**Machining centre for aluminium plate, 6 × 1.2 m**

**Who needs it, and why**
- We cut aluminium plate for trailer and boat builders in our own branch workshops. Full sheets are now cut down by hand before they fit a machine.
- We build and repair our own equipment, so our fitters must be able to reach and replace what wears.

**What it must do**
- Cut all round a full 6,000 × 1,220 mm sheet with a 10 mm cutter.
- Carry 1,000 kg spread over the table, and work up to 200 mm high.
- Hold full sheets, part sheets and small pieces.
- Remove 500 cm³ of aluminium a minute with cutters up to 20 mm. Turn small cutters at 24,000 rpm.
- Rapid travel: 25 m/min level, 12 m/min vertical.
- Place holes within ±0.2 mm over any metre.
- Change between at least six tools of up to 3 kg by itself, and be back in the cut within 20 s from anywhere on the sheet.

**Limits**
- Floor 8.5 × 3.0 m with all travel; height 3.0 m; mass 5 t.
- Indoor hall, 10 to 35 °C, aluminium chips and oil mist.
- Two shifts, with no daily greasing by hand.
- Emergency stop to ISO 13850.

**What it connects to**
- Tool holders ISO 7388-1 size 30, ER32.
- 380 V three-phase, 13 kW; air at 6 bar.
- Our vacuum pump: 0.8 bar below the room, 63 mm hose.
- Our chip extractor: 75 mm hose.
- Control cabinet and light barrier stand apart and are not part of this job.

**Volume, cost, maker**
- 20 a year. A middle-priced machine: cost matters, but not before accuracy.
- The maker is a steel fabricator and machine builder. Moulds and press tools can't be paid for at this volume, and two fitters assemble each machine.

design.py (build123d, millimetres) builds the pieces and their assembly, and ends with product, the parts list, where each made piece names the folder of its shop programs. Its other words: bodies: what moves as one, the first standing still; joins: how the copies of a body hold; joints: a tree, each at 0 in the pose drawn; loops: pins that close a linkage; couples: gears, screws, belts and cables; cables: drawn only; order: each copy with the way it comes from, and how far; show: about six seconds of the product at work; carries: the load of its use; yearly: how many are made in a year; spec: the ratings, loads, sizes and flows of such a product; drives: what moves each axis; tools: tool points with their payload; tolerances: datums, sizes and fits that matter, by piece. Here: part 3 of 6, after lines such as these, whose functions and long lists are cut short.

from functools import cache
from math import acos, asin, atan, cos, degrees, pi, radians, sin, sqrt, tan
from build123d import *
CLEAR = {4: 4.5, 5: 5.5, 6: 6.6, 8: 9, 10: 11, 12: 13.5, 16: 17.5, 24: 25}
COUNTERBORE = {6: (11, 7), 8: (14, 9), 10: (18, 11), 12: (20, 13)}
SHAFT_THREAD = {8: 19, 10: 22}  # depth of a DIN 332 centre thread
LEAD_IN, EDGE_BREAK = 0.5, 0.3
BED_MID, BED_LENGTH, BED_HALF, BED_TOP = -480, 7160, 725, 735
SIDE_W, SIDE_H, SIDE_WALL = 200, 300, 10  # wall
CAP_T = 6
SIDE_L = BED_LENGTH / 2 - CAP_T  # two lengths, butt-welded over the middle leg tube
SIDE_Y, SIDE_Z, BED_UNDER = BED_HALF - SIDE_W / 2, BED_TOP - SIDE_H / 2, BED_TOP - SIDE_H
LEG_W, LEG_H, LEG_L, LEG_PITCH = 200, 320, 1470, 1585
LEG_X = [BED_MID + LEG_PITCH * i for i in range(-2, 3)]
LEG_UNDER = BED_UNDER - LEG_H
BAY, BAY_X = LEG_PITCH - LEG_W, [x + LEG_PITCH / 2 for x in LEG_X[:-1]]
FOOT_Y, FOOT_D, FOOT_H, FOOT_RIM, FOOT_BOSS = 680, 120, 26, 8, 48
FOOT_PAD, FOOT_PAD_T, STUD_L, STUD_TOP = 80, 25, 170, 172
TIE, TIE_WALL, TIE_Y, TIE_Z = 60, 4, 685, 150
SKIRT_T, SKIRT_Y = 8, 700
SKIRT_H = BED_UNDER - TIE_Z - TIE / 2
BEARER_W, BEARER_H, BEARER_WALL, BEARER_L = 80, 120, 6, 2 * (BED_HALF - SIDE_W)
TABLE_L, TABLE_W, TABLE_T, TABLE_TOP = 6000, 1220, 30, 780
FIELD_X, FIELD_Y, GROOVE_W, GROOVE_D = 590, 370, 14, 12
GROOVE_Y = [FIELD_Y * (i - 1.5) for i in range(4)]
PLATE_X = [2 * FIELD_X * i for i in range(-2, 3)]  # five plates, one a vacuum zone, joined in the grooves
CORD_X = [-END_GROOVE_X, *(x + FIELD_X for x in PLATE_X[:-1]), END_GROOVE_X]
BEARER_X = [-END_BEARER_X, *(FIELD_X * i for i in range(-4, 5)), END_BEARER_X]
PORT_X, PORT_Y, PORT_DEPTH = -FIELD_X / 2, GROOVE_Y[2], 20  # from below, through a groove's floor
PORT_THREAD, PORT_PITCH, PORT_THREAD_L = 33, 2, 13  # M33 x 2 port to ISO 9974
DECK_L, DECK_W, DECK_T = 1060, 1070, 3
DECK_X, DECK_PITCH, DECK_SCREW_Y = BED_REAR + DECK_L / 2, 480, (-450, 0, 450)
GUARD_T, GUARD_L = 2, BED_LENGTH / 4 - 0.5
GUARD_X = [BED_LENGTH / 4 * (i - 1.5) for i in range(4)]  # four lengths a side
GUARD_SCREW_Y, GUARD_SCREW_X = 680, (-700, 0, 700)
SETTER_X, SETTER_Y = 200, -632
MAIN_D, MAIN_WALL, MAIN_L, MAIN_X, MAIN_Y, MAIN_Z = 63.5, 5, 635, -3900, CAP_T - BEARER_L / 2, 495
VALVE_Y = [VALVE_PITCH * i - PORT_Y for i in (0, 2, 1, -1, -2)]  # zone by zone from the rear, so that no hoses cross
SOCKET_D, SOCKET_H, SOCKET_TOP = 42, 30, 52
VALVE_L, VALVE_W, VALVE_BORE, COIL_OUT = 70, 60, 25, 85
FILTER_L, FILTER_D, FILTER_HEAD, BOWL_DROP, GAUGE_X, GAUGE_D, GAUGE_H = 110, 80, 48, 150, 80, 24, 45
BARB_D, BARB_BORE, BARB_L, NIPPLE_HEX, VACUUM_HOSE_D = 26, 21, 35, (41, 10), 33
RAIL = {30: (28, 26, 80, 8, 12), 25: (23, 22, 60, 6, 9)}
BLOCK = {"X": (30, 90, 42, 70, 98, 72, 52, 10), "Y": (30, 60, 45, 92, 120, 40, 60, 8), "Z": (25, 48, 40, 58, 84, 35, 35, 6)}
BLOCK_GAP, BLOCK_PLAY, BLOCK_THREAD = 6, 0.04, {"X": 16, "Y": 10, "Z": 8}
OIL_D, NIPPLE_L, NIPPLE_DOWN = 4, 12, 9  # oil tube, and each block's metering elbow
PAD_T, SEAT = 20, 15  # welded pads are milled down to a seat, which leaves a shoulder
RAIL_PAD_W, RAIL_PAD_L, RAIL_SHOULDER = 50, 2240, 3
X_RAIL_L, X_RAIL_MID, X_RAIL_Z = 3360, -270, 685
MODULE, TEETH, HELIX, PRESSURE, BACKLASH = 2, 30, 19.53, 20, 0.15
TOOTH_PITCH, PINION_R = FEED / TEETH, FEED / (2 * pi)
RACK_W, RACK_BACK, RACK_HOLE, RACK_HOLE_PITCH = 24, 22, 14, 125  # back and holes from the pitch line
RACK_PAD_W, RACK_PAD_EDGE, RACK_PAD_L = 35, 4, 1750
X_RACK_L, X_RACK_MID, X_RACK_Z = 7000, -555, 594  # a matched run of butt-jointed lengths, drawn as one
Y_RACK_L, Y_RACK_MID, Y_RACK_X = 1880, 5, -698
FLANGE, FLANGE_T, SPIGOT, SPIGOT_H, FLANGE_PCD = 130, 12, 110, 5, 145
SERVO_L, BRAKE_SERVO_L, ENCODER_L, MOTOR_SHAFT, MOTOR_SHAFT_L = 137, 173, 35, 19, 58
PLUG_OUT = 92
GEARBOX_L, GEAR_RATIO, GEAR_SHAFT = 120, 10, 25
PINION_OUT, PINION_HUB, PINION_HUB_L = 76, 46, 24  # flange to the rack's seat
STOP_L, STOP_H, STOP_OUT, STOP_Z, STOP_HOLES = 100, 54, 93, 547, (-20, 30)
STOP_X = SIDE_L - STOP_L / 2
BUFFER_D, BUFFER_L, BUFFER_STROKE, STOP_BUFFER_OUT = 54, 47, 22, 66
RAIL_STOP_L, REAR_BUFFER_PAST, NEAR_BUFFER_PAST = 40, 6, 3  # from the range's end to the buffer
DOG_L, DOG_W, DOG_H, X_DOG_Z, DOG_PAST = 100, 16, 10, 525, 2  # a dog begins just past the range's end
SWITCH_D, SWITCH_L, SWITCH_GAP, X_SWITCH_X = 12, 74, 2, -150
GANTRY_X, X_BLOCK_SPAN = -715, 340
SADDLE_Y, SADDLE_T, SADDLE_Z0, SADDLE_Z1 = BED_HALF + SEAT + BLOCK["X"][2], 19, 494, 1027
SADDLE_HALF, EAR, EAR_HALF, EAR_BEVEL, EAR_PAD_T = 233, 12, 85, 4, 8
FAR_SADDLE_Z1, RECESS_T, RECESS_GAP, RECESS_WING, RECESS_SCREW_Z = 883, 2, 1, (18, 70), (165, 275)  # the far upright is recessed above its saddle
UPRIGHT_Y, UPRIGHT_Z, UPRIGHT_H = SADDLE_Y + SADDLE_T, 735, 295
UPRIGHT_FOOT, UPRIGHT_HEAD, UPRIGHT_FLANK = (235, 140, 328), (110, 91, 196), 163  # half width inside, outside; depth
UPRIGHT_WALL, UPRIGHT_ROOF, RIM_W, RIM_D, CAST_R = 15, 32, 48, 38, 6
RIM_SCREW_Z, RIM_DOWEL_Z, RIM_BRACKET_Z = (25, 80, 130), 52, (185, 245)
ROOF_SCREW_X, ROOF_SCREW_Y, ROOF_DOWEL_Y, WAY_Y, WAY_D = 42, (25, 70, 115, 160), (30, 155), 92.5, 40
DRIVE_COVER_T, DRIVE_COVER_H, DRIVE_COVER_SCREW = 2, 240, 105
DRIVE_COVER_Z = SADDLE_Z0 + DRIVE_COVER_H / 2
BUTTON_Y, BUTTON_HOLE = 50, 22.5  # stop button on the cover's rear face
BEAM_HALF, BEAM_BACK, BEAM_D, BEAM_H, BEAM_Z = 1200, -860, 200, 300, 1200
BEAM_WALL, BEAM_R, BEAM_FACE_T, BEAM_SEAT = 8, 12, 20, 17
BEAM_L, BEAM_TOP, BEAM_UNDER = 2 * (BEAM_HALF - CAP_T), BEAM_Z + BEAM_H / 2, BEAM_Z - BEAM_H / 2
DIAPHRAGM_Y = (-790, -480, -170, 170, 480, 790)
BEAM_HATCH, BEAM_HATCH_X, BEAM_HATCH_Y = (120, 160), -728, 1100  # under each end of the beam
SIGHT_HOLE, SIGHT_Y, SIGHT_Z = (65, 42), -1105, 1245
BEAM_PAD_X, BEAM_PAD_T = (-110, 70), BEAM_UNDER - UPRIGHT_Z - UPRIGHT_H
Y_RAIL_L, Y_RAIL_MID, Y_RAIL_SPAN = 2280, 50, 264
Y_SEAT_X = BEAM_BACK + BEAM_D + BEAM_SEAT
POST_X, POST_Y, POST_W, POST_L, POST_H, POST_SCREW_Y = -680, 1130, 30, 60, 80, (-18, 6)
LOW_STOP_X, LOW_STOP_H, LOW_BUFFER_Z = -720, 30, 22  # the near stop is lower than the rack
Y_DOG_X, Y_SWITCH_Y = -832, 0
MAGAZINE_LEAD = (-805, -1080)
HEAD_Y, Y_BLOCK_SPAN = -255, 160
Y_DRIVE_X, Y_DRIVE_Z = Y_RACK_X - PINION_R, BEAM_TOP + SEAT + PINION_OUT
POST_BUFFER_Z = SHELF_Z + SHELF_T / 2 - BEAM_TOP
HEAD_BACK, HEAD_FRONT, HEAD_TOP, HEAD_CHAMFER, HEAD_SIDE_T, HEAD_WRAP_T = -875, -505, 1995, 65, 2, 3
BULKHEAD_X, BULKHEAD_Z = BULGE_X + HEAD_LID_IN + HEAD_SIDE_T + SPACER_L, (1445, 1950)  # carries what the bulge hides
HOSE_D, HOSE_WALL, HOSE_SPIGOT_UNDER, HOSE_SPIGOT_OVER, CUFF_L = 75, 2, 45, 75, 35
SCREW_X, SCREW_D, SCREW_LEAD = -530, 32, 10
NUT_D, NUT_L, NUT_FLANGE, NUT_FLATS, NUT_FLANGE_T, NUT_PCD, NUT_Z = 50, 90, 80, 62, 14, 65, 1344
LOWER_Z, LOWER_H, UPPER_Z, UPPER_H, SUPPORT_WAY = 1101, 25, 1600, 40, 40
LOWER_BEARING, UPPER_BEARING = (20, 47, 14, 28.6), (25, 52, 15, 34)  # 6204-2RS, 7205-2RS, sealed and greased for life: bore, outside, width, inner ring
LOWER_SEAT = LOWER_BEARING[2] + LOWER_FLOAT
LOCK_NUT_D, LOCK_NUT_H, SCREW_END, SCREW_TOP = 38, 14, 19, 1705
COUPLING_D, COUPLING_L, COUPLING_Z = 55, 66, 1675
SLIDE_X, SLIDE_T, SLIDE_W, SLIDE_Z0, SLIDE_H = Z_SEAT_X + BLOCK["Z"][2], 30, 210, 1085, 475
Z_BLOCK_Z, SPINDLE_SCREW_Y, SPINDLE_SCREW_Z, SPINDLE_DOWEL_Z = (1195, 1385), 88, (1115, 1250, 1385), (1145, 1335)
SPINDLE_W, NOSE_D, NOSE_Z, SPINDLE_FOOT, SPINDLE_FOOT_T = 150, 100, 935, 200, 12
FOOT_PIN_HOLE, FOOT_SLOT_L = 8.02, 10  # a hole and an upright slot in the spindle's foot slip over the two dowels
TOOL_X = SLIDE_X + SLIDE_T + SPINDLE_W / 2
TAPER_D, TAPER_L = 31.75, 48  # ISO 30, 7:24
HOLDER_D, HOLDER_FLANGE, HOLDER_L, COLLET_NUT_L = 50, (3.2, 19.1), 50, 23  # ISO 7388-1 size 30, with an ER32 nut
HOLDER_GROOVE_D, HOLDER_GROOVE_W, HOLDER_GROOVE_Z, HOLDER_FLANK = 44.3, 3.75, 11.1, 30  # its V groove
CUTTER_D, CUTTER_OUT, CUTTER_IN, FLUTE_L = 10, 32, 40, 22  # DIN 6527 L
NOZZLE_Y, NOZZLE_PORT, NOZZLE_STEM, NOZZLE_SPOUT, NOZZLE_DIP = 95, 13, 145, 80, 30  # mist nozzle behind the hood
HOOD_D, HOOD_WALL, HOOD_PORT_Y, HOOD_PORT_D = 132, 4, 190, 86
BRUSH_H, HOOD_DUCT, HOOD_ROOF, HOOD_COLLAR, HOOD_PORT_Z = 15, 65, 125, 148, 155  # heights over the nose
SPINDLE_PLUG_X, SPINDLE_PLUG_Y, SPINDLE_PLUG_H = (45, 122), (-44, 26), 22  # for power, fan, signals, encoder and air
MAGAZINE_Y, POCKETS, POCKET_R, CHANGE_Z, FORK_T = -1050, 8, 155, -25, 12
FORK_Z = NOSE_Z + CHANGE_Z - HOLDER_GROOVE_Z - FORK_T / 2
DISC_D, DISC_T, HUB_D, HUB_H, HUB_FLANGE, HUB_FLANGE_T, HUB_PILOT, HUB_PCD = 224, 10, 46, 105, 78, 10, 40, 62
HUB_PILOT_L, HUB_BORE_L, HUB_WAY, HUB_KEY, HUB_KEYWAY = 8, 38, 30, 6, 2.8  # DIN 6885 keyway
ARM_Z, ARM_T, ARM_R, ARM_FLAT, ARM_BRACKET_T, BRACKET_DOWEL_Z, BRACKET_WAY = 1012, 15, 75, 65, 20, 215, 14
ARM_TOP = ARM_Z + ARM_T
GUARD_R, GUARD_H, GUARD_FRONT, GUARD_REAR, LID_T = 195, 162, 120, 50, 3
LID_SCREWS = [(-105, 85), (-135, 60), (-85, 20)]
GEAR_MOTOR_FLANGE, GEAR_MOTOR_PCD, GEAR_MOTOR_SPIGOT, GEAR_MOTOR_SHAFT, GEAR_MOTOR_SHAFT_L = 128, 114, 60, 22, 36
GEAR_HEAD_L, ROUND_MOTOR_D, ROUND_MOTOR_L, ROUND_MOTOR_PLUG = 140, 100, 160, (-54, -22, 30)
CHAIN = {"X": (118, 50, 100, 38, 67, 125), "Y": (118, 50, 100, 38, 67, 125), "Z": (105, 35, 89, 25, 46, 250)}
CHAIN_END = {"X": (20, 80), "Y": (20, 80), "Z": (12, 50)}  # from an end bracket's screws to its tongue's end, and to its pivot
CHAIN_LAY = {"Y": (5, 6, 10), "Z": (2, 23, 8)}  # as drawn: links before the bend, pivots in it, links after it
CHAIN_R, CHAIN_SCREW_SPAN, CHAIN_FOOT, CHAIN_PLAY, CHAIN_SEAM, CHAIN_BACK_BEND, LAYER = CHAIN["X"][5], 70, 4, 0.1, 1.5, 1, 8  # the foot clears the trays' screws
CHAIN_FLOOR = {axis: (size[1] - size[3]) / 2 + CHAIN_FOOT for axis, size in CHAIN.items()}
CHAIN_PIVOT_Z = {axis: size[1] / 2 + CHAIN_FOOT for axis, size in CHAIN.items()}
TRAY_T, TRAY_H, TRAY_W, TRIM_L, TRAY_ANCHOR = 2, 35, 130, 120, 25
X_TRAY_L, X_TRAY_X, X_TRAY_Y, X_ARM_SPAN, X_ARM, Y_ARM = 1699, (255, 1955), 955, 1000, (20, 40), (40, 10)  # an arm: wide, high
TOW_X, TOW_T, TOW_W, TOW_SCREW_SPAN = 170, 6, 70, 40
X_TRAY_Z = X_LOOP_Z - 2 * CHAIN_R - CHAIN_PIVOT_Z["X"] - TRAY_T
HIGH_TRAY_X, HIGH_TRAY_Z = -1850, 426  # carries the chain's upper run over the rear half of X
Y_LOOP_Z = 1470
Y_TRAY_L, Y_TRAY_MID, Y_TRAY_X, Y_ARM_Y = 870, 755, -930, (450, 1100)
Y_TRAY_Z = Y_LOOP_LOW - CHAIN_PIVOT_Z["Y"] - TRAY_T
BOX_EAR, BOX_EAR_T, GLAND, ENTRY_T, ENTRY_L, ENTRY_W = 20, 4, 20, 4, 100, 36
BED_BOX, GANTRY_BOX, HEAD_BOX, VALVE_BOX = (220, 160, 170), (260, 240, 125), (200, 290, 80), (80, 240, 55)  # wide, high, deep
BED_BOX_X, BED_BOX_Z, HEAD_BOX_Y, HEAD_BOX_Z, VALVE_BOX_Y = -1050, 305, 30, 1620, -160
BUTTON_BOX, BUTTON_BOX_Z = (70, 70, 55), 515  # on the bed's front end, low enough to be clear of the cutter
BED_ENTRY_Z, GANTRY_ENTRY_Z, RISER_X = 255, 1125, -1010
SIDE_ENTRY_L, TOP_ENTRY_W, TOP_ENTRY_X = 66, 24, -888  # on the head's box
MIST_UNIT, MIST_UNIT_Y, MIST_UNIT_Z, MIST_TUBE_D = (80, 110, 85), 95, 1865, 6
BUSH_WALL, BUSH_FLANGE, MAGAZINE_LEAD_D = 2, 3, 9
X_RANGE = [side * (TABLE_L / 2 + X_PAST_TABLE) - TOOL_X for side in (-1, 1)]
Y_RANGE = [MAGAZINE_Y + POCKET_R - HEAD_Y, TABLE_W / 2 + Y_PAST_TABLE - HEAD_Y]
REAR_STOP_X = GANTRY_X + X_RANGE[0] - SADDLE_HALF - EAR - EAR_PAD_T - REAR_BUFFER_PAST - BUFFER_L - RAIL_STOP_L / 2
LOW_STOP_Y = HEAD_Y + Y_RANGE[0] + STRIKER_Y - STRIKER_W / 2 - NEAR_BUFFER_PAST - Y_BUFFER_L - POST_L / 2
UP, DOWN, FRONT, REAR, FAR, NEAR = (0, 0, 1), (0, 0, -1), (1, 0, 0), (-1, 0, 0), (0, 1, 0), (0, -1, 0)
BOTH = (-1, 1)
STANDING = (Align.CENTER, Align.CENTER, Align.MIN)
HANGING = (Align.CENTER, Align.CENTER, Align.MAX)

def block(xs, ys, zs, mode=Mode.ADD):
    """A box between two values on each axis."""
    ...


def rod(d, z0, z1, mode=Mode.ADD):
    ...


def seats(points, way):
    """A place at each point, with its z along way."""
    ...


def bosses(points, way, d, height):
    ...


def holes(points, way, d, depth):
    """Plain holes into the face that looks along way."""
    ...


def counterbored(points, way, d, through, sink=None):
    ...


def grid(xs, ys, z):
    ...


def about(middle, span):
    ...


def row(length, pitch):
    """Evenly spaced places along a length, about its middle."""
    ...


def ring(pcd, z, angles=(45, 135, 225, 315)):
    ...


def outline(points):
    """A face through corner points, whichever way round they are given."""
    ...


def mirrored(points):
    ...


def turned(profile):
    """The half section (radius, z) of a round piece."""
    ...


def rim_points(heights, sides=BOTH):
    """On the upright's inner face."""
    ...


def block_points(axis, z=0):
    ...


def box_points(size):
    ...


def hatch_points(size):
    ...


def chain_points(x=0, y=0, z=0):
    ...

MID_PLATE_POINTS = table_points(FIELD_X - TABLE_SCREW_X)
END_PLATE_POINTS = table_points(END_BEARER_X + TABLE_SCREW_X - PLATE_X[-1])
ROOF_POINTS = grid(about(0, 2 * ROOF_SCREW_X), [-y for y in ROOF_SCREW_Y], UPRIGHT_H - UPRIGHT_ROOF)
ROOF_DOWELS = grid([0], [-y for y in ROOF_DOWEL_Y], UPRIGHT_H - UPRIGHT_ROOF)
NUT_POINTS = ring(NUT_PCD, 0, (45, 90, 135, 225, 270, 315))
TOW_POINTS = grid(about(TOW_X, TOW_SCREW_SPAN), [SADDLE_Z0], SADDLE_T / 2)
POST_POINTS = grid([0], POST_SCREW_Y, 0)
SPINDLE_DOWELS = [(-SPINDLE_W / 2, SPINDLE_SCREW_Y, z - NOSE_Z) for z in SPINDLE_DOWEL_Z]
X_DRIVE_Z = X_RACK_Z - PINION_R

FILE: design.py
def make_mist_nozzle():
    """Hangs from the slide's lower edge, z = 0, and aims at the cutter."""
    aim = Vector(TOOL_X - SLIDE_X - SLIDE_T / 2, -NOZZLE_Y).normalized() - (0, 0, tan(radians(NOZZLE_DIP)))
    with BuildPart() as nozzle:
        rod(8, -NOZZLE_STEM, 14)
        Box(16, 16, 2 * NOZZLE_PORT, align=HANGING)
        rod(14, -NOZZLE_STEM - 10, 10 - NOZZLE_STEM)
        bosses([(0, 0, -NOZZLE_STEM)], aim, 6, NOZZLE_SPOUT)
    return nozzle.part


def make_dowel(d, length):
    with BuildPart() as pin:
        rod(d, 0, length)
        chamfer(pin.edges().filter_by(GeomType.CIRCLE), d / 10)
    return pin.part


def make_ring(bore, outside, width):
    with BuildPart() as sleeve:
        rod(outside, 0, width)
        rod(bore, 0, width, Mode.SUBTRACT)
    return sleeve.part


def make_inner_ring(bore, outside, width, race):
    return make_ring(bore, race, width)


def make_outer_ring(bore, outside, width, race):
    return make_ring(race + 0.06, outside, width)


def make_lock_nut():
    with BuildPart() as nut:
        add(make_ring(UPPER_BEARING[0], LOCK_NUT_D, LOCK_NUT_H))
        chamfer(nut.edges().group_by(Axis.Z)[0].sort_by(SortBy.RADIUS)[-1], 2.5)
        holes(ring(LOCK_NUT_D, LOCK_NUT_H), UP, 5, 7)
    return nut.part


def make_hose_clamp():
    with BuildPart() as clamp:
        rod(HOSE_D + 5, 8, 22)
        block((-HOSE_D / 2 - 12, 0), about(0, 24), (9, 21))
        rod(HOSE_D, 8, 22, Mode.SUBTRACT)
    return clamp.part


def rail_section(size, play=0):
    half, high = RAIL[size][0] / 2 + play, RAIL[size][1]
    return Plane.YZ * outline(mirrored([(half, 0), (half, 7), (half - 3, 10), (half - 3, high - 10), (half, high - 7), (half, high - 2), (half - 2, high + play)]))


def make_rail(size, length):
    _, high, pitch, screw, sink = RAIL[size]
    with BuildPart() as rail:
        extrude(rail_section(size), length / 2, both=True)
        counterbored(grid(row(length, pitch), [0], high), UP, screw, high, sink)  # the caps over the screws are left out
    return rail.part


def oil_mouth(axis):
    return (BLOCK[axis][4] / 2 + NIPPLE_L, 0, BLOCK[axis][2] - NIPPLE_DOWN)


def make_guide_block(axis):
    size, wide, high, body, length, _, _, screw = BLOCK[axis]
    narrow = min(wide, 60)
    with BuildPart() as carriage:
        block(about(0, body), about(0, narrow), (BLOCK_GAP, high))
        block(about(0, body), about(0, wide), (high - BLOCK_THREAD[axis], high))
        block(about(0, length), about(0, narrow - 2), (BLOCK_GAP, high - 2))  # end caps with wipers
        bosses([oil_mouth(axis)], REAR, 8, NIPPLE_L)
        extrude(rail_section(size, BLOCK_PLAY), length, both=True, mode=Mode.SUBTRACT)
        holes(block_points(axis), UP, screw, BLOCK_THREAD[axis])
    return carriage.part


ACROSS = atan(tan(radians(PRESSURE)) / cos(radians(HELIX)))  # pressure angle in the plane of the pinion


def make_rack(length):
    """Lies on its seat with z = 0, the teeth toward -y and the pitch line at y = 0."""
    lean, flank = RACK_W * tan(radians(HELIX)), tan(ACROSS)
    gap = mirrored([(-TOOTH_PITCH / 4 - MODULE * flank, -MODULE), (1.25 * MODULE * flank - TOOTH_PITCH / 4, 1.25 * MODULE)])
    teeth = [(i * TOOTH_PITCH - (length + lean) / 2 + x, y) for i in range(-2, round(length / TOOTH_PITCH) + 3) for x, y in gap]
    with BuildPart() as rack:
        add(Solid.extrude(outline(teeth + [(teeth[-1][0], RACK_BACK), (teeth[0][0], RACK_BACK)]), (lean, 0, RACK_W)))
        Box(length, 4 * RACK_W, 4 * RACK_W, mode=Mode.INTERSECT)
        counterbored(grid(row(length, RACK_HOLE_PITCH), [RACK_HOLE], RACK_W), UP, 6, RACK_W)
    return rack.part


@cache
def make_pinion():
    """Its outer face is z = 0; at half its width a tooth points along +y."""
    base, twist = PINION_R * cos(ACROSS), RACK_W * tan(radians(HELIX)) / PINION_R

    def flank(tooth, side):
        for r in (base, PINION_R, PINION_R + MODULE):
            roll = acos(base / r)
            half = (TOOTH_PITCH / 2 - BACKLASH) / (2 * PINION_R) + tan(ACROSS) - ACROSS - tan(roll) + roll
            angle = pi / 2 + twist / 2 + 2 * pi * tooth / TEETH + side * half
            yield Vector(r * cos(angle), r * sin(angle))

    root = (PINION_R - 1.25 * MODULE) / base
    with BuildSketch() as section:
        with BuildLine():
            for tooth in range(TEETH):
                up, down, following = list(flank(tooth, -1)), list(flank(tooth, 1)), next(flank(tooth + 1, -1))
                ThreePointArc(up)
                Line(up[2], down[2])
                ThreePointArc(down[::-1])
                Polyline(down[0], down[0] * root, following * root, following)
        make_face()
    with BuildPart() as pinion:
        add(Solid.extrude_linear_with_rotation(section.face(), (0, 0, 0), (0, 0, RACK_W), -degrees(twist)))
        rod(PINION_HUB, RACK_W, RACK_W + PINION_HUB_L)
        rod(GEAR_SHAFT, 0, RACK_W + PINION_HUB_L, Mode.SUBTRACT)
        block(about(0, 8), (0, -GEAR_SHAFT / 2 - 3.3), (0, RACK_W + PINION_HUB_L), Mode.SUBTRACT)  # DIN 6885 keyway
        holes([(0, -PINION_HUB / 2, RACK_W + PINION_HUB_L / 2)], NEAR, 6, PINION_HUB / 2)
    return pinion.part


def motor_flange(z0, z1):
    with BuildSketch() as square:
        RectangleRounded(FLANGE, FLANGE, 10)
    extrude(Pos(0, 0, z0) * square.sketch, z1 - z0)


def make_gearbox():
    """The output flange is z = 0; the motor goes on top."""
    with BuildPart() as case:
        rod(SPIGOT - 0.04, -SPIGOT_H, 0)
        motor_flange(0, FLANGE_T)
        rod(115, FLANGE_T, GEARBOX_L)
        motor_flange(GEARBOX_L - 20, GEARBOX_L)
        holes(ring(FLANGE_PCD, 0), DOWN, 8, FLANGE_T)
        holes(ring(FLANGE_PCD, GEARBOX_L), UP, 8, 20)
        rod(SPIGOT, GEARBOX_L - SPIGOT_H - 1, GEARBOX_L, Mode.SUBTRACT)
        rod(40.1, -SPIGOT_H, GEARBOX_L, Mode.SUBTRACT)
        rod(80.1, 9.95, 55.05, Mode.SUBTRACT)
    return case.part


def make_gearbox_output():
    with BuildPart() as carrier:
        rod(GEAR_SHAFT, 4 - PINION_OUT, 0)
        chamfer(carrier.edges().sort_by(Axis.Z)[0], 1)
        rod(40, RACK_W + PINION_HUB_L - PINION_OUT, 10)
        rod(80, 10, 44.95)
        block(about(0, 8), (0, -GEAR_SHAFT / 2 - 3), (8 - PINION_OUT, 44 - PINION_OUT))  # key
        holes([(0, 0, 4 - PINION_OUT)], DOWN, 10, SHAFT_THREAD[10])
    return carrier.part


def make_gearbox_input():
    with BuildPart() as sun:
        rod(80, 45, 55)
        rod(40, 55, GEARBOX_L - 12)
        rod(MOTOR_SHAFT, 60, GEARBOX_L, Mode.SUBTRACT)
        block(about(0, 6), (0, MOTOR_SHAFT / 2 + 2.8), (60, GEARBOX_L), Mode.SUBTRACT)
    return sun.part


def servo_plugs(length):
    """Mouths of the power and the encoder socket."""
    return [(PLUG_OUT, 0, length - ENCODER_L - 22), (PLUG_OUT - 20, 0, length - ENCODER_L / 2)]


def make_servo(length):
    """The flange is z = 0 and the shaft points down."""
    with BuildPart() as stator:
        rod(SPIGOT - 0.04, -SPIGOT_H, 0)
        motor_flange(0, FLANGE_T)
        with BuildSketch():
            Rectangle(FLANGE, FLANGE)
            chamfer(vertices(), 40)
        extrude(amount=length - ENCODER_L)
        rod(90, length - ENCODER_L, length)
        for (x, y, z), d in zip(servo_plugs(length), (30, 22)):
            bosses([(0, y, z)], FRONT, d, x)
        holes(ring(FLANGE_PCD, FLANGE_T), UP, CLEAR[8], FLANGE_T)
        rod(MOTOR_SHAFT + 0.1, -SPIGOT_H, length - 10, Mode.SUBTRACT)
        rod(70.6, 19.95, 85.05, Mode.SUBTRACT)
    return stator.part


def make_servo_rotor():
    with BuildPart() as rotor:
        rod(MOTOR_SHAFT, -MOTOR_SHAFT_L, SERVO_L - 15)
        chamfer(rotor.edges().sort_by(Axis.Z)[0], 1)
        rod(70, 20, 85)
        block(about(0, 6), (0, MOTOR_SHAFT / 2 + 2.5), (3 - MOTOR_SHAFT_L, 28 - MOTOR_SHAFT_L))  # key
    return rotor.part


def make_ball_screw():
    """z = 0 is the lower support's underside."""
    shoulder = UPPER_Z + UPPER_H - 2 * UPPER_BEARING[2] - LOWER_Z
    with BuildPart() as screw:
        rod(LOWER_BEARING[0], -2, LOWER_SEAT)
        rod(SCREW_END, LOWER_SEAT, SCREW_TOP - LOWER_Z)
        chamfer([screw.edges().sort_by(Axis.Z)[end] for end in (0, -1)], 1)
        rod(26, LOWER_SEAT, LOWER_H)
        rod(SCREW_D, LOWER_H, shoulder)  # ball track
        rod(UPPER_BEARING[0], shoulder, shoulder + 2 * UPPER_BEARING[2] + LOCK_NUT_H + 4)
        block(about(0, 6), (0, SCREW_END / 2 + 2.5), (COUPLING_Z + 3 - LOWER_Z, SCREW_TOP - 3 - LOWER_Z))  # key
    return screw.part


def make_ball_nut():
    with BuildPart() as nut:
        with BuildSketch():
            Circle(NUT_FLANGE / 2)
            Rectangle(NUT_FLATS, NUT_FLANGE, mode=Mode.INTERSECT)
        extrude(amount=NUT_FLANGE_T)
        rod(NUT_D - 0.04, NUT_FLANGE_T - NUT_L, 0)
        holes([(0, 0, NUT_FLANGE_T)], UP, SCREW_D + 0.1, NUT_L)
        holes(NUT_POINTS, DOWN, CLEAR[8], NUT_FLANGE_T)
    return nut.part


def make_coupling():
    with BuildPart() as coupling:
        rod(COUPLING_D, 0, 26)
        rod(COUPLING_D - 8, 26, COUPLING_L - 26)
        rod(COUPLING_D, COUPLING_L - 26, COUPLING_L)
        rod(SCREW_END, 0, SCREW_TOP - COUPLING_Z, Mode.SUBTRACT)
        rod(MOTOR_SHAFT, 0, COUPLING_L, Mode.SUBTRACT)
        block(about(0, 6), (0, SCREW_END / 2 + 2.8), (0, COUPLING_L), Mode.SUBTRACT)
    return coupling.part


def taper():
    return turned([(0, 0), (TAPER_D / 2, 0), (TAPER_D / 2 - TAPER_L * 7 / 48, TAPER_L), (0, TAPER_L)])


def make_spindle():
    """z = 0 is the taper's gauge line."""
    half, low = SPINDLE_W / 2, SLIDE_Z0 - NOSE_Z
    top = low + SLIDE_H
    with BuildPart() as housing:
        block(about(0, SPINDLE_W), about(0, SPINDLE_W), (low, top))
        chamfer(housing.edges().filter_by(Axis.Z).group_by(Axis.X)[-1], 8)
        block((0, half + 14), about(0, SPINDLE_W - 16), (low + 175, top))  # fan and release cylinder
        block((0, half + 24), about(0, 96), (low + 10, low + 165))  # terminal cover
        block((-half, SPINDLE_FOOT_T - half), about(0, SPINDLE_FOOT), (low, low + 330))
        rod(NOSE_D, 4, low)
        block(SPINDLE_PLUG_X, SPINDLE_PLUG_Y, (top, top + SPINDLE_PLUG_H))  # keyed multi-pole plug
        holes([(-half, y, z - NOSE_Z) for y in about(0, 2 * SPINDLE_SCREW_Y) for z in SPINDLE_SCREW_Z], REAR, CLEAR[8], SPINDLE_FOOT_T)
        holes(SPINDLE_DOWELS[:1], REAR, FOOT_PIN_HOLE, SPINDLE_FOOT_T)
        with BuildSketch(Plane.YZ.offset(-half)), Locations(SPINDLE_DOWELS[1][1:]):
            SlotOverall(FOOT_SLOT_L, FOOT_PIN_HOLE, rotation=90)
        extrude(amount=SPINDLE_FOOT_T, mode=Mode.SUBTRACT)
        rod(55.1, 0, 420, Mode.SUBTRACT)
        rod(70.6, 179.95, 340.05, Mode.SUBTRACT)
    return housing.part


def make_spindle_shaft():
    with BuildPart() as shaft:
        rod(55, 0, 410)
        rod(70, 180, 340)
        revolve(taper(), mode=Mode.SUBTRACT)  # ISO 30
        rod(13, TAPER_L, TAPER_L + 26, Mode.SUBTRACT)  # the drawbar's gripper
    return shaft.part


def make_tool_holder():
    root, rim = HOLDER_GROOVE_D / 2, HOLDER_D / 2
    floor, mouth = (about(-HOLDER_GROOVE_Z, HOLDER_GROOVE_W + 2 * (r - root) * tan(radians(HOLDER_FLANK))) for r in (root, rim))
    with BuildPart() as holder:
        revolve(taper())
        rod(9, TAPER_L, TAPER_L + 18)  # pull stud
        rod(13, TAPER_L + 18, TAPER_L + 24)
        rod(TAPER_D, COLLET_NUT_L - HOLDER_L, 0)
        rod(HOLDER_D, -HOLDER_FLANGE[1], -HOLDER_FLANGE[0])
        revolve(turned([(rim, mouth[0]), (root, floor[0]), (root, floor[1]), (rim, mouth[1])]), mode=Mode.SUBTRACT)
        rod(40, 6 - HOLDER_L, COLLET_NUT_L - HOLDER_L)
        rod(CUTTER_D, -HOLDER_L, CUTTER_IN - HOLDER_L, Mode.SUBTRACT)
    return holder.part


def make_collet_nut():
    with BuildPart() as nut:
        rod(HOLDER_D, 0, COLLET_NUT_L)
        chamfer(nut.edges().sort_by(Axis.Z)[0], 4)
        rod(40, 6, COLLET_NUT_L, Mode.SUBTRACT)
        rod(CUTTER_D, 0, 6, Mode.SUBTRACT)
        holes(ring(HOLDER_D, 0, range(0, 360, 60)), DOWN, 6, 14)
    return nut.part


def make_end_mill():
    with BuildPart() as cutter:
        rod(CUTTER_D, -CUTTER_OUT, CUTTER_IN)
        holes(ring(CUTTER_D - 1, -CUTTER_OUT, (0, 180)), DOWN, 6, FLUTE_L)
    return cutter.part


def make_brush():
    bore = HOOD_D - 2 * HOOD_WALL
    with BuildPart() as brush:
        revolve(turned([(bore / 2 - 3, 0), (HOOD_D / 2 - 1, 0), (HOOD_D / 2 - 1, BRUSH_H), (bore / 2, BRUSH_H), (bore / 2, BRUSH_H + 12), (bore / 2 - 3, BRUSH_H + 12)]))
    return brush.part


def make_gear_head():
    with BuildPart() as case:
        rod(GEAR_MOTOR_SPIGOT - 0.04, -SPIGOT_H, 0)
        rod(GEAR_MOTOR_FLANGE, 0, 10)
        rod(88, 10, GEAR_HEAD_L)
        with BuildSketch(Plane.XY.offset(GEAR_HEAD_L)):
            RectangleRounded(94, 94, 10)
        extrude(amount=-28)
        holes(ring(GEAR_MOTOR_PCD, 10, (0, 90, 180, 270)), UP, CLEAR[6], 10)
        rod(30.1, -SPIGOT_H, GEAR_HEAD_L, Mode.SUBTRACT)
        rod(70.1, 19.95, 90.05, Mode.SUBTRACT)
    return case.part


def make_gear_head_shaft():
    shoulder = FORK_Z + HUB_H - ARM_TOP
    end = shoulder - GEAR_MOTOR_SHAFT_L
    with BuildPart() as shaft:
        rod(GEAR_MOTOR_SHAFT, end, 0)
        chamfer(shaft.edges().sort_by(Axis.Z)[0], 1)
        block((0, GEAR_MOTOR_SHAFT / 2 + 2.5), about(0, HUB_KEY), (end + 2, shoulder - 2))  # key
        holes([(0, 0, end)], DOWN, 8, SHAFT_THREAD[8])
        rod(30, shoulder, 20)
        rod(70, 20, 90)
    return shaft.part


def make_round_motor():
    with BuildPart() as stator:
        rod(ROUND_MOTOR_D, 0, ROUND_MOTOR_L)
        bosses([ROUND_MOTOR_PLUG], FRONT, 22, 25)
        rod(14.1, 0, 140, Mode.SUBTRACT)
        rod(50.6, 29.95, 100.05, Mode.SUBTRACT)
    return stator.part


def make_round_motor_rotor():
    with BuildPart() as rotor:
        rod(14, 90.05 - GEAR_HEAD_L, 135)
        rod(50, 30, 100)
    return rotor.part


def make_encoder_cap():
    with BuildPart() as cap:
        rod(ROUND_MOTOR_D, 0, 10)
        chamfer(cap.edges().sort_by(Axis.Z)[-1], 3)
    return cap.part


def make_buffer(d, length, stud):
    with BuildPart() as buffer:
        rod(d, 0, length)
        fillet(buffer.edges().filter_by(GeomType.CIRCLE), round(0.22 * d))
        rod(stud, -10, 0)
    return buffer.part


def make_switch():
    """The sensing face is z = 0."""
    with BuildPart() as barrel:
        rod(SWITCH_D, 0, SWITCH_L)
    return barrel.part


def make_switch_nut():
    with BuildPart() as nut:
        with BuildSketch():
            RegularPolygon(9, 6, major_radius=False)
            Circle(SWITCH_D / 2, mode=Mode.SUBTRACT)
        extrude(amount=6)
    return nut.part


def make_stop_button():
    with BuildPart() as button:
        rod(40, 18, 30)
        fillet(button.edges().sort_by(Axis.Z)[-1], 6)
        rod(29, 0, 18)
        rod(22, -40, 0)
    return button.part


def make_tool_setter():
    with BuildPart() as setter:
        rod(36, 0, 26)
        rod(22, 26, 36)
        rod(8, -10, 0)
    return setter.part


def make_zone_valve():
    """Joins its zone, along +x, to the main below; switched over, it lets air into the zone through the silencer."""
    port = [(VALVE_L / 2, 0, VALVE_W / 2)]
    with BuildPart() as valve:
        rod(PORT_THREAD, -PORT_THREAD_L, 0)
        Box(VALVE_L, VALVE_W, VALVE_W, align=STANDING)
        bosses([(0, 0, VALVE_W / 2)], REAR, 36, COIL_OUT)
        rod(24, VALVE_W, VALVE_W + 30)  # silencer
        rod(VALVE_BORE, -PORT_THREAD_L, VALVE_W - 15, Mode.SUBTRACT)
        holes(port, FRONT, VALVE_BORE - 1, VALVE_L / 2)
        holes(port, FRONT, PORT_THREAD, PORT_THREAD_L)
    return valve.part

def make_zone_filter():
    """Screwed into its valve at x = 0; chips fall into the bowl. Its element is left out."""
    with BuildPart() as case:
        bosses([(0, 0, 0)], REAR, PORT_THREAD, 10)
        bosses([(0, 0, 0)], FRONT, NIPPLE_HEX[0], FILTER_L)
        bosses([(FILTER_L, 0, 0)], FRONT, BARB_D, BARB_L)
        bosses([(FILTER_L / 2, 0, -FILTER_HEAD / 2)], UP, FILTER_D, FILTER_HEAD)
        bosses([(FILTER_L / 2, 0, 0)], DOWN, FILTER_D - 8, BOWL_DROP)
        holes([(-10, 0, 0)], REAR, BARB_BORE, 10 + FILTER_L + BARB_L)
        holes([(GAUGE_X, 0, FILTER_HEAD / 2)], UP, 10, 10)  # gauge port on the table's side
    return case.part


def make_vacuum_switch():
    with BuildPart() as switch:
        rod(GAUGE_D, 0, GAUGE_H)
        rod(10, -8, 0)
    return switch.part


def make_hose_nipple():
    across, high = NIPPLE_HEX
    with BuildPart() as nipple:
        with BuildSketch():
            RegularPolygon(across / 2, 6, major_radius=False)
        extrude(amount=high)
        rod(PORT_THREAD, -10, 0)
        rod(BARB_D, high, high + BARB_L)
        rod(BARB_BORE, -10, high + BARB_L, Mode.SUBTRACT)
    return nipple.part


def make_bush(d, wall):
    """Grips a cable where it passes a wall; the flange lies on z = 0, and the barb snaps behind the wall."""
    r, neck = d / 2, d / 2 + BUSH_WALL
    with BuildPart() as bush:
        revolve(turned([(r, BUSH_FLANGE), (neck + BUSH_FLANGE, BUSH_FLANGE), (neck + BUSH_FLANGE, 0), (neck, 0), (neck, -wall), (neck + 0.8, -wall),
                        (neck - LEAD_IN, -wall - 3), (r, -wall - 3)]))
    return bush.part


def make_box(size, glands=(), entries=()):
    """A unit that is screwed on by two ears; z = 0 is its back. glands: (point, way, diameter); entries: (middle, size) of frames that grip a row of leads."""
    wide, high, deep = size
    with BuildPart() as case:
        Box(wide, high, deep, align=STANDING)
        fillet(case.edges().filter_by(Axis.Z), 6)
        Box(wide - 12, high + 2 * BOX_EAR, BOX_EAR_T, align=STANDING)
        holes(box_points(size), UP, CLEAR[6], BOX_EAR_T)
        for point, way, d in glands:
            bosses([point], way, d, GLAND)
        for middle, frame in entries:
            block(*map(about, middle, frame))
    return case.part


def make_valve_box():
    with BuildPart() as case:
        add(make_box(VALVE_BOX, VALVE_GLANDS))
        holes([(0, 0, VALVE_BOX[2])], UP, 22, 42)  # for the stop button
    return case.part


def make_button_box():
    with BuildPart() as case:
        add(make_box(BUTTON_BOX, BUTTON_GLANDS))
        holes([(0, 0, BUTTON_BOX[2])], UP, 22, 42)
    return case.part


BED_GLANDS = [((x, 0, BED_BOX[2]), UP, 44) for x in (-65, 0, 65)]  # sockets for the cabinet's power, signal and air lines
BED_GLANDS += [((0, 0, 0), DOWN, 76)]  # multi-cable gland through the skirt
BED_ENTRIES = [((BED_BOX[0] / -2, BED_ENTRY_Z - BED_BOX_Z, BED_BOX[2] / 2), (2 * ENTRY_T, ENTRY_W, ENTRY_L))]
GANTRY_GLANDS = [((0, 0, 0), DOWN, 110)]  # multi-cable gland into the beam
GANTRY_ENTRIES = [((GANTRY_ENTRY_Z - BEAM_Z, GANTRY_BOX[1] / 2, BEAM_BACK - Y_TRAY_X), (ENTRY_L, 2 * ENTRY_T, ENTRY_W)),
                  ((Y_LOOP_Z - 2 * CHAIN_R - BEAM_Z, GANTRY_BOX[1] / 2, BEAM_BACK - Y_TRAY_X), (ENTRY_W, 2 * ENTRY_T, ENTRY_L))]
HEAD_GLANDS = [((HEAD_BOX_Y - Y_SWITCH_Y, HEAD_BOX[1] / -2, BULKHEAD_X - Y_DOG_X), NEAR, 10)]
HEAD_ENTRIES = [((HEAD_BOX[0] / -2, 0, HEAD_BOX[2] / 2), (2 * ENTRY_T, ENTRY_W, SIDE_ENTRY_L)),
                ((HEAD_BOX_Y, HEAD_BOX[1] / 2, BULKHEAD_X - TOP_ENTRY_X), (ENTRY_L, 2 * ENTRY_T, TOP_ENTRY_W))]
MIST_GLANDS = [((x, MIST_UNIT[1] / -2, MIST_UNIT[2] / 2), NEAR, 10) for x in (-12, 0, 12)]  # its lead, air in and mist out
VALVE_GLANDS = [((VALVE_BOX[0] / -2, y, VALVE_BOX[2] / 2), REAR, 14) for y in row(2 * len(VALVE_Y) * GLAND, GLAND)]
VALVE_GLANDS += [((0, VALVE_BOX[1] / 2, VALVE_BOX[2] / 2), FAR, 20)]
BUTTON_GLANDS = [((BUTTON_BOX[0] / -2, 0, BUTTON_BOX[2] / 2), REAR, 14)]


# ======== Where every copy sits

TURN = Rot(0, 0, 180)
OPPOSED = (Location(), TURN)
CROSS = Rot(0, 0, 90)
SIDEWAYS = Plane.XZ.location  # x along the bed, y up, z toward the viewer
FACING = Plane.YZ.location  # x across the bed, y up, z to the front
BACKING = TURN * FACING
RISING = Plane((0, 0, 0), x_dir=UP, z_dir=FRONT).location


def both_sides(x, *places):
    """Places on the near side, and the same turned about the upright line at x for the far side."""
    return [Pos(x, 0, 0) * turn * place for turn in OPPOSED for place in places]


def on(frames, *places):
    return [frame * place for frame in frames for place in places]


def screws(frames, points, way=UP, lift=0):
    return on(frames, *(seat * Pos(0, 0, lift) for seat in seats(points, way)))


def wall(x, z, out=0):
    """On the near side beam's outer face."""
    return Pos(x, -BED_HALF - out, z) * SIDEWAYS


def pair(x, half, z, t):
    """Two plates of thickness t on the head, their inner faces half from its middle."""
    return [Pos(x, HEAD_Y + y, z) * SIDEWAYS for y in (-half, half + t)]


def rail_screws(frames, size, length):
    _, high, pitch, _, sink = RAIL[size]
    return screws(frames, grid(row(length, pitch), [0], high - sink))


def rack_screws(frames, length):
    return screws(frames, grid(row(length, RACK_HOLE_PITCH), [RACK_HOLE], RACK_W - COUNTERBORE[6][1]))


def side_screws(points, half):
    """Into both sides of the head; points are (x, z)."""
    return [seat for side in BOTH for seat in seats([(x, HEAD_Y + side * half, z) for x, z in points], (0, side, 0))]


def place_chain_end(name, frame, sheet=0):
    """With its screws, and with nuts under it where it stands on sheet."""
    AT[name] = [frame]
    AT[f"{name} screw"] = screws([frame], chain_points(z=CHAIN_FLOOR[name[0]]))
    if sheet:
        AT[f"{name} nut"] = screws([frame], chain_points(z=-sheet), DOWN)


def chain_bends(axis, travel=0):
    """How far each link is bent from the one before; the bend rolls on by one link for two pitches of travel."""
    before, bent, after = CHAIN_LAY[axis]
    first = before + travel / (2 * CHAIN[axis][4])
    return [180 / bent * max(min(i + 1 - first, first + bent - i, 1), 0) for i in range(before + bent - 1 + after)]


def place_chain(axis, turn):
    """Link after link from the anchor; turn: about the run, to the side that the chain bends to."""
    pivot = AT[f"{axis} chain anchor"][0] * Pos(CHAIN_END[axis][1], 0, CHAIN_PIVOT_Z[axis]) * Rot(turn, 0, 0)
    AT[f"{axis} chain link"] = links = []
    for bend in chain_bends(axis):
        links.append(pivot * Rot(0, -bend, 0))
        pivot = links[-1] * Pos(CHAIN[axis][4], 0, 0)


AT = {}
# Bed
AT["Leg tube"] = [Pos(x, 0, BED_UNDER - LEG_H / 2) * CROSS for x in LEG_X]
AT["Side beam right"] = both_sides(BED_MID, Pos(0, -SIDE_Y, SIDE_Z))
AT["Side beam left"] = both_sides(BED_MID, Pos(0, SIDE_Y, SIDE_Z))
AT["Side beam cap"] = on(AT["Side beam right"] + AT["Side beam left"], Pos(SIDE_L, 0, 0) * FACING)
AT["Button cap"] = [AT["Side beam cap"].pop(2)]
AT["Button box"] = on(AT["Button cap"], Pos(0, BUTTON_BOX_Z - SIDE_Z, CAP_T))
AT["Button box screw"] = screws(AT["Button box"], box_points(BUTTON_BOX))
AT["Foot disc"] = [Pos(*p) for p in grid(LEG_X, about(0, 2 * FOOT_Y), 0)]
AT["Foot pad"] = on(AT["Foot disc"], Pos(0, 0, LEG_UNDER))
AT["Foot stud"] = on(AT["Foot disc"], Pos(0, 0, STUD_TOP))
AT["Foot lock nut"] = on(AT["Foot disc"], Pos(0, 0, LEG_UNDER + SIDE_WALL))
AT["Foot disc nut"] = on(AT["Foot disc"], Pos(0, 0, FOOT_H))
AT["Tie tube"] = [Pos(*p) for p in grid(BAY_X, about(0, 2 * TIE_Y), TIE_Z)]
AT["Skirt"] = [place for x in BAY_X for place in both_sides(x, Pos(0, SKIRT_T - SKIRT_Y, BED_UNDER - SKIRT_H / 2) * SIDEWAYS)]
AT["Bearer"] = [Pos(x, 0, BED_TOP - BEARER_H / 2) * CROSS for x in BEARER_X]
AT["Deck bearer"] = [Pos(DECK_X + i * DECK_PITCH, 0, BED_TOP - BEARER_H / 2) * CROSS for i in (-1, 0, 1)]
AT["End bearer"] = [AT["Deck bearer"].pop(0)]
AT["Table pad"] = [Pos(x, 0, BED_TOP) * CROSS for x in BEARER_X]
AT["Table plate"] = [Pos(x, 0, TABLE_TOP - TABLE_T) for x in PLATE_X[1:-1]]
AT["Table end plate"] = both_sides(0, Pos(PLATE_X[-1], 0, TABLE_TOP - TABLE_T))
AT["Table screw"] = screws(AT["Table plate"], MID_PLATE_POINTS, lift=-COUNTERBORE[8][1]) + screws(AT["Table end plate"], END_PLATE_POINTS, lift=-COUNTERBORE[8][1])
AT["Hose nipple"] = screws(AT["Table end plate"][1:] + AT["Table plate"] + AT["Table end plate"][:1], [(PORT_X, PORT_Y, 0)], DOWN)
AT["Foam cord"] = [Pos(0, GROOVE_Y[i], TABLE_TOP - GROOVE_D) for i in (0, -1)]
AT["Cross foam cord"] = [Pos(x, 0, TABLE_TOP - GROOVE_D) * CROSS for x in CORD_X]
AT["Vacuum main"] = [Pos(MAIN_X, MAIN_Y, MAIN_Z) * CROSS]
AT["Vacuum main cap"] = on(AT["Vacuum main"], Pos(-CAP_T, 0, 0) * FACING)
AT["Valve socket"] = AT["Zone valve"] = [Pos(MAIN_X, y, MAIN_Z + SOCKET_TOP) for y in VALVE_Y]
AT["Zone filter"] = on(AT["Zone valve"], Pos(VALVE_L / 2, 0, VALVE_W / 2))
AT["Vacuum switch"] = on(AT["Zone filter"], Pos(GAUGE_X, 0, FILTER_HEAD / 2))
AT["Valve terminal box"] = [Pos(DECK_X - DECK_PITCH - BEARER_W / 2, VALVE_BOX_Y, BED_TOP - BEARER_H / 2) * BACKING * CROSS]
AT["Valve box screw"] = screws(AT["Valve terminal box"], box_points(VALVE_BOX))
AT["Bed stop button"] = on(AT["Valve terminal box"], Pos(0, 0, VALVE_BOX[2])) + on(AT["Button box"], Pos(0, 0, BUTTON_BOX[2]))
AT["Deck"] = [Pos(DECK_X, 0, BED_TOP)]
AT["Deck screw"] = screws(AT["Deck"], grid((-DECK_PITCH, 0, DECK_PITCH), DECK_SCREW_Y, DECK_T))
AT["Rail guard"] = both_sides(BED_MID, *(Pos(x, GUARD_SCREW_Y, BED_TOP) for x in GUARD_X))
AT["Guard screw"] = screws(AT["Rail guard"], grid(GUARD_SCREW_X, [0], GUARD_T))
AT["Rail pad"] = both_sides(X_RAIL_MID, *(wall(x, X_RAIL_Z) for x in row(2 * X_RAIL_L, RAIL_PAD_L)))
AT["X rail"] = both_sides(X_RAIL_MID, *(wall(x, X_RAIL_Z, SEAT) for x in about(0, X_RAIL_L)))
AT["X rail screw"] = rail_screws(AT["X rail"], 30, X_RAIL_L)
AT["X rack pad"] = both_sides(X_RACK_MID, *(wall(x, X_RACK_Z) for x in row(X_RACK_L, RACK_PAD_L)))
AT["X rack"] = both_sides(X_RACK_MID, wall(0, X_RACK_Z, SEAT))
AT["X rack screw"] = rack_screws(AT["X rack"], X_RACK_L)
AT["Stop block"] = [wall(BED_MID + STOP_X, STOP_Z), wall(BED_MID - STOP_X, STOP_Z) * TURN]
AT["Far stop"] = [TURN * wall((STOP_L - RAIL_STOP_L) / 2 - BED_MID - STOP_X, STOP_Z)]
AT["Stop block screw"] = screws(AT["Stop block"], grid(STOP_HOLES, [0], STOP_OUT - COUNTERBORE[10][1]))
AT["Rail end stop"] = [wall(REAR_STOP_X, STOP_Z), TURN * wall(-REAR_STOP_X, STOP_Z) * TURN]
AT["X buffer"] = screws(AT["Stop block"][:1], [(-STOP_L / 2, 0, STOP_BUFFER_OUT)], REAR)
AT["X buffer"] += screws(AT["Far stop"] + AT["Rail end stop"], [(RAIL_STOP_L / 2, 0, STOP_BUFFER_OUT)], FRONT)
X_DOG_X = [GANTRY_X + end + side * (DOG_PAST + DOG_L / 2) for end, side in zip(X_RANGE, BOTH)]
AT["X switch dog"] = [wall(x + X_SWITCH_X, X_DOG_Z) for x in X_DOG_X] + [TURN * wall(X_SWITCH_X - x, X_DOG_Z) for x in X_DOG_X]
AT["Setter pad"] = [Pos(SETTER_X, SETTER_Y, BED_TOP)]
AT["Tool setter"] = on(AT["Setter pad"], Pos(0, 0, 12))
AT["X tray arm"] = [Pos(x, TIE_Y + TIE / 2, X_TRAY_Z) * CROSS for middle in X_TRAY_X for x in about(middle, X_ARM_SPAN)]
AT["High tray arm"] = [Pos(x, SKIRT_Y, HIGH_TRAY_Z) * CROSS for x in about(HIGH_TRAY_X, X_ARM_SPAN)]
AT["X cable tray"] = [Pos(x, X_TRAY_Y, X_TRAY_Z) for x in X_TRAY_X] + [Pos(HIGH_TRAY_X, X_TRAY_Y, HIGH_TRAY_Z)]
AT["X tray screw"] = screws(AT["X cable tray"], grid(about(0, X_ARM_SPAN), [0], TRAY_T))
AT["Edge trim"] = on(AT["X cable tray"][-1:], *(turn * Pos(-X_TRAY_L / 2, 0, 0) for turn in OPPOSED))
place_chain_end("X chain anchor", AT["X cable tray"][0] * Pos(TRAY_ANCHOR - X_TRAY_L / 2, 0, TRAY_T), TRAY_T)
AT["Connector box"] = [Pos(BED_BOX_X, SKIRT_Y, BED_BOX_Z) * TURN * SIDEWAYS]
AT["Connector box screw"] = screws(AT["Connector box"], box_points(BED_BOX))
AT["Connector skirt"] = [AT["Skirt"].pop(3)]
BED_PIECES = list(AT)

# Gantry
AT["X guide block"] = both_sides(GANTRY_X, *(wall(x, X_RAIL_Z, SEAT) * turn for x, turn in zip(about(0, X_BLOCK_SPAN), OPPOSED)))
SADDLES = both_sides(GANTRY_X, Pos(0, -SADDLE_Y, 0) * SIDEWAYS)
AT["Saddle plate"], AT["Far saddle plate"] = SADDLES[:1], SADDLES[1:]
AT["Ear pad"] = [place for saddle in SADDLES for side in BOTH for place in screws([saddle], [(side * (SADDLE_HALF + EAR), STOP_Z, SADDLE_T / 2)], (side, 0, 0))]
AT["X block screw"] = screws(AT["X guide block"], block_points("X", SADDLE_T))
AT["Upright"] = both_sides(GANTRY_X, Pos(0, -UPRIGHT_Y, UPRIGHT_Z))
AT["Upright screw"] = screws(AT["Upright"], rim_points(RIM_SCREW_Z), FAR, SADDLE_T - COUNTERBORE[12][1])
AT["Upright dowel"] = screws(AT["Upright"], rim_points([RIM_DOWEL_Z]), FAR, -18)
AT["Recess panel"] = [Pos(GANTRY_X, UPRIGHT_Y, 0) * SIDEWAYS]
AT["Recess panel screw"] = screws(AT["Upright"][1:], rim_points(RECESS_SCREW_Z), FAR, RECESS_T)
AT["Drive cover"] = [Pos(GANTRY_X, -UPRIGHT_Y, DRIVE_COVER_Z), Pos(GANTRY_X, UPRIGHT_Y, DRIVE_COVER_Z) * Rot(180, 0, 0)]
AT["Drive cover screw"] = [place for side in BOTH for place in screws(AT["Drive cover"], [(side * UPRIGHT_FOOT[0], SADDLE_T / 2, z) for z in about(0, 2 * DRIVE_COVER_SCREW)], (side, 0, 0))]
AT["Stop button"] = screws(AT["Drive cover"], [(-UPRIGHT_FOOT[0], -BUTTON_Y, 0)], REAR)
AT["Stop button nut"] = on(AT["Stop button"], Pos(0, 0, -DRIVE_COVER_T - 8))
AT["X home switch"] = both_sides(GANTRY_X, wall(X_SWITCH_X, X_DOG_Z, DOG_H + SWITCH_GAP))
AT["X switch nut"] = on(SADDLES, Pos(X_SWITCH_X, X_DOG_Z, SADDLE_T))
AT["Tow bracket"] = [Pos(GANTRY_X - TOW_X, SADDLE_Y + SADDLE_T / 2, SADDLE_Z0)]
AT["Tow bracket screw"] = screws(AT["Far saddle plate"], TOW_POINTS, NEAR, TOW_T)
place_chain_end("X chain driver", Pos(GANTRY_X - TOW_X, X_TRAY_Y, SADDLE_Z0 - TOW_T) * Rot(180, 0, 0))
AT["Conduit bush"] = screws(AT["Upright"], [(0, -WAY_Y, UPRIGHT_H - UPRIGHT_ROOF)], DOWN)
AT["Lead bush"] = seats([(*MAGAZINE_LEAD, BEAM_UNDER)], DOWN)
AT["Beam channel"] = [Pos(BEAM_BACK, 0, BEAM_Z)]
AT["Beam face"] = [Pos(BEAM_BACK + BEAM_D, 0, BEAM_Z) * FACING]
AT["Beam diaphragm"] = [Pos(BEAM_BACK, y + BEAM_WALL / 2, BEAM_Z) * SIDEWAYS for y in DIAPHRAGM_Y]
AT["Lead duct"] = [Pos(BEAM_BACK + BEAM_D / 2, y, BEAM_Z) * SIDEWAYS for y in DIAPHRAGM_Y[1::3]]
AT["Beam hatch"] = [Pos(BEAM_HATCH_X, y, BEAM_UNDER - HEAD_SIDE_T) for y in about(0, 2 * BEAM_HATCH_Y)]
AT["Beam hatch screw"] = screws(AT["Beam hatch"], hatch_points(BEAM_HATCH), DOWN)
AT["Sight plug"] = on(AT["Beam face"], Pos(SIGHT_Y, SIGHT_Z - BEAM_Z, BEAM_FACE_T))
AT["Beam cap"] = [Pos(BEAM_BACK, y, BEAM_Z) * SIDEWAYS for y in (CAP_T - BEAM_HALF, BEAM_HALF)]
AT["Beam pad"] = [Pos(GANTRY_X, y, BEAM_UNDER - BEAM_PAD_T) for y in (-UPRIGHT_Y, UPRIGHT_Y + 2 * WAY_Y)]
AT["Beam screw"] = screws(AT["Upright"], ROOF_POINTS, DOWN)
AT["Beam dowel"] = screws(AT["Upright"], ROOF_DOWELS, UP, UPRIGHT_ROOF - 18)
AT["Y rail"] = [Pos(Y_SEAT_X, Y_RAIL_MID, z) * FACING for z in about(BEAM_Z, Y_RAIL_SPAN)]
AT["Y rail screw"] = rail_screws(AT["Y rail"], 30, Y_RAIL_L)
AT["Y rack pad"] = [Pos(Y_RACK_X, Y_RACK_MID, BEAM_TOP) * TURN * CROSS]
AT["Y rack"] = on(AT["Y rack pad"], Pos(0, 0, SEAT))
AT["Y rack screw"] = rack_screws(AT["Y rack"], Y_RACK_L)
AT["Stop post"] = [Pos(POST_X, POST_Y, BEAM_TOP) * TURN]
AT["Low stop"] = [Pos(LOW_STOP_X, LOW_STOP_Y, BEAM_TOP)]
AT["Stop post screw"] = screws(AT["Stop post"], POST_POINTS, lift=POST_H - COUNTERBORE[8][1])
AT["Low stop screw"] = screws(AT["Low stop"], POST_POINTS, lift=LOW_STOP_H - COUNTERBORE[8][1])
AT["Y buffer"] = screws(AT["Low stop"], [(0, POST_L / 2, LOW_BUFFER_Z)], FAR) + screws(AT["Stop post"], [(0, POST_L / 2, POST_BUFFER_Z)], FAR)
AT["Y switch dog"] = [Pos(Y_DOG_X, HEAD_Y + Y_SWITCH_Y + end + side * (DOG_PAST + DOG_L / 2), BEAM_TOP) * CROSS for end, side in zip(Y_RANGE, BOTH)]
AT["Y tray arm"] = [Pos(BEAM_BACK, y, Y_TRAY_Z) * TURN for y in Y_ARM_Y]
AT["Y cable tray"] = [Pos(Y_TRAY_X, Y_TRAY_MID, Y_TRAY_Z) * CROSS]
AT["Y tray screw"] = seats(grid([Y_TRAY_X], Y_ARM_Y, Y_TRAY_Z + TRAY_T), UP)
place_chain_end("Y chain anchor", AT["Y cable tray"][0] * Pos(TRAY_ANCHOR - Y_TRAY_L / 2, 0, TRAY_T), TRAY_T)
AT["Gantry terminal box"] = [Pos(BEAM_BACK, 0, BEAM_Z) * BACKING * CROSS]
AT["Gantry box screw"] = screws(AT["Gantry terminal box"], box_points(GANTRY_BOX))
MAGAZINE = Pos(TOOL_X, MAGAZINE_Y, ARM_TOP)
AT["Magazine bracket"] = on(AT["Saddle plate"], Pos(0, 0, -ARM_BRACKET_T))
AT["Magazine bracket screw"] = screws(AT["Upright"][:1], rim_points(RIM_BRACKET_Z), FAR, SADDLE_T + ARM_BRACKET_T)
AT["Magazine bracket dowel"] = screws(AT["Upright"][:1], rim_points([BRACKET_DOWEL_Z]), FAR, SADDLE_T + ARM_BRACKET_T - 36)
AT["Magazine arm"] = AT["Magazine lid"] = AT["Magazine guard"] = AT["Magazine gearbox"] = [MAGAZINE]
AT["Magazine lid screw"] = screws([MAGAZINE], [(x, y, LID_T) for x, y in LID_SCREWS])
AT["Magazine gearbox screw"] = screws([MAGAZINE], ring(GEAR_MOTOR_PCD, 10, (0, 90, 180, 270)))
AT["Magazine motor"] = [MAGAZINE * Pos(0, 0, GEAR_HEAD_L)]
AT["Magazine encoder"] = on(AT["Magazine motor"], Pos(0, 0, ROUND_MOTOR_L))

DRIVES = {"X": both_sides(GANTRY_X, wall(0, X_DRIVE_Z, SEAT + PINION_OUT)), "Y": [Pos(Y_DRIVE_X, HEAD_Y, Y_DRIVE_Z) * TURN * CROSS]}
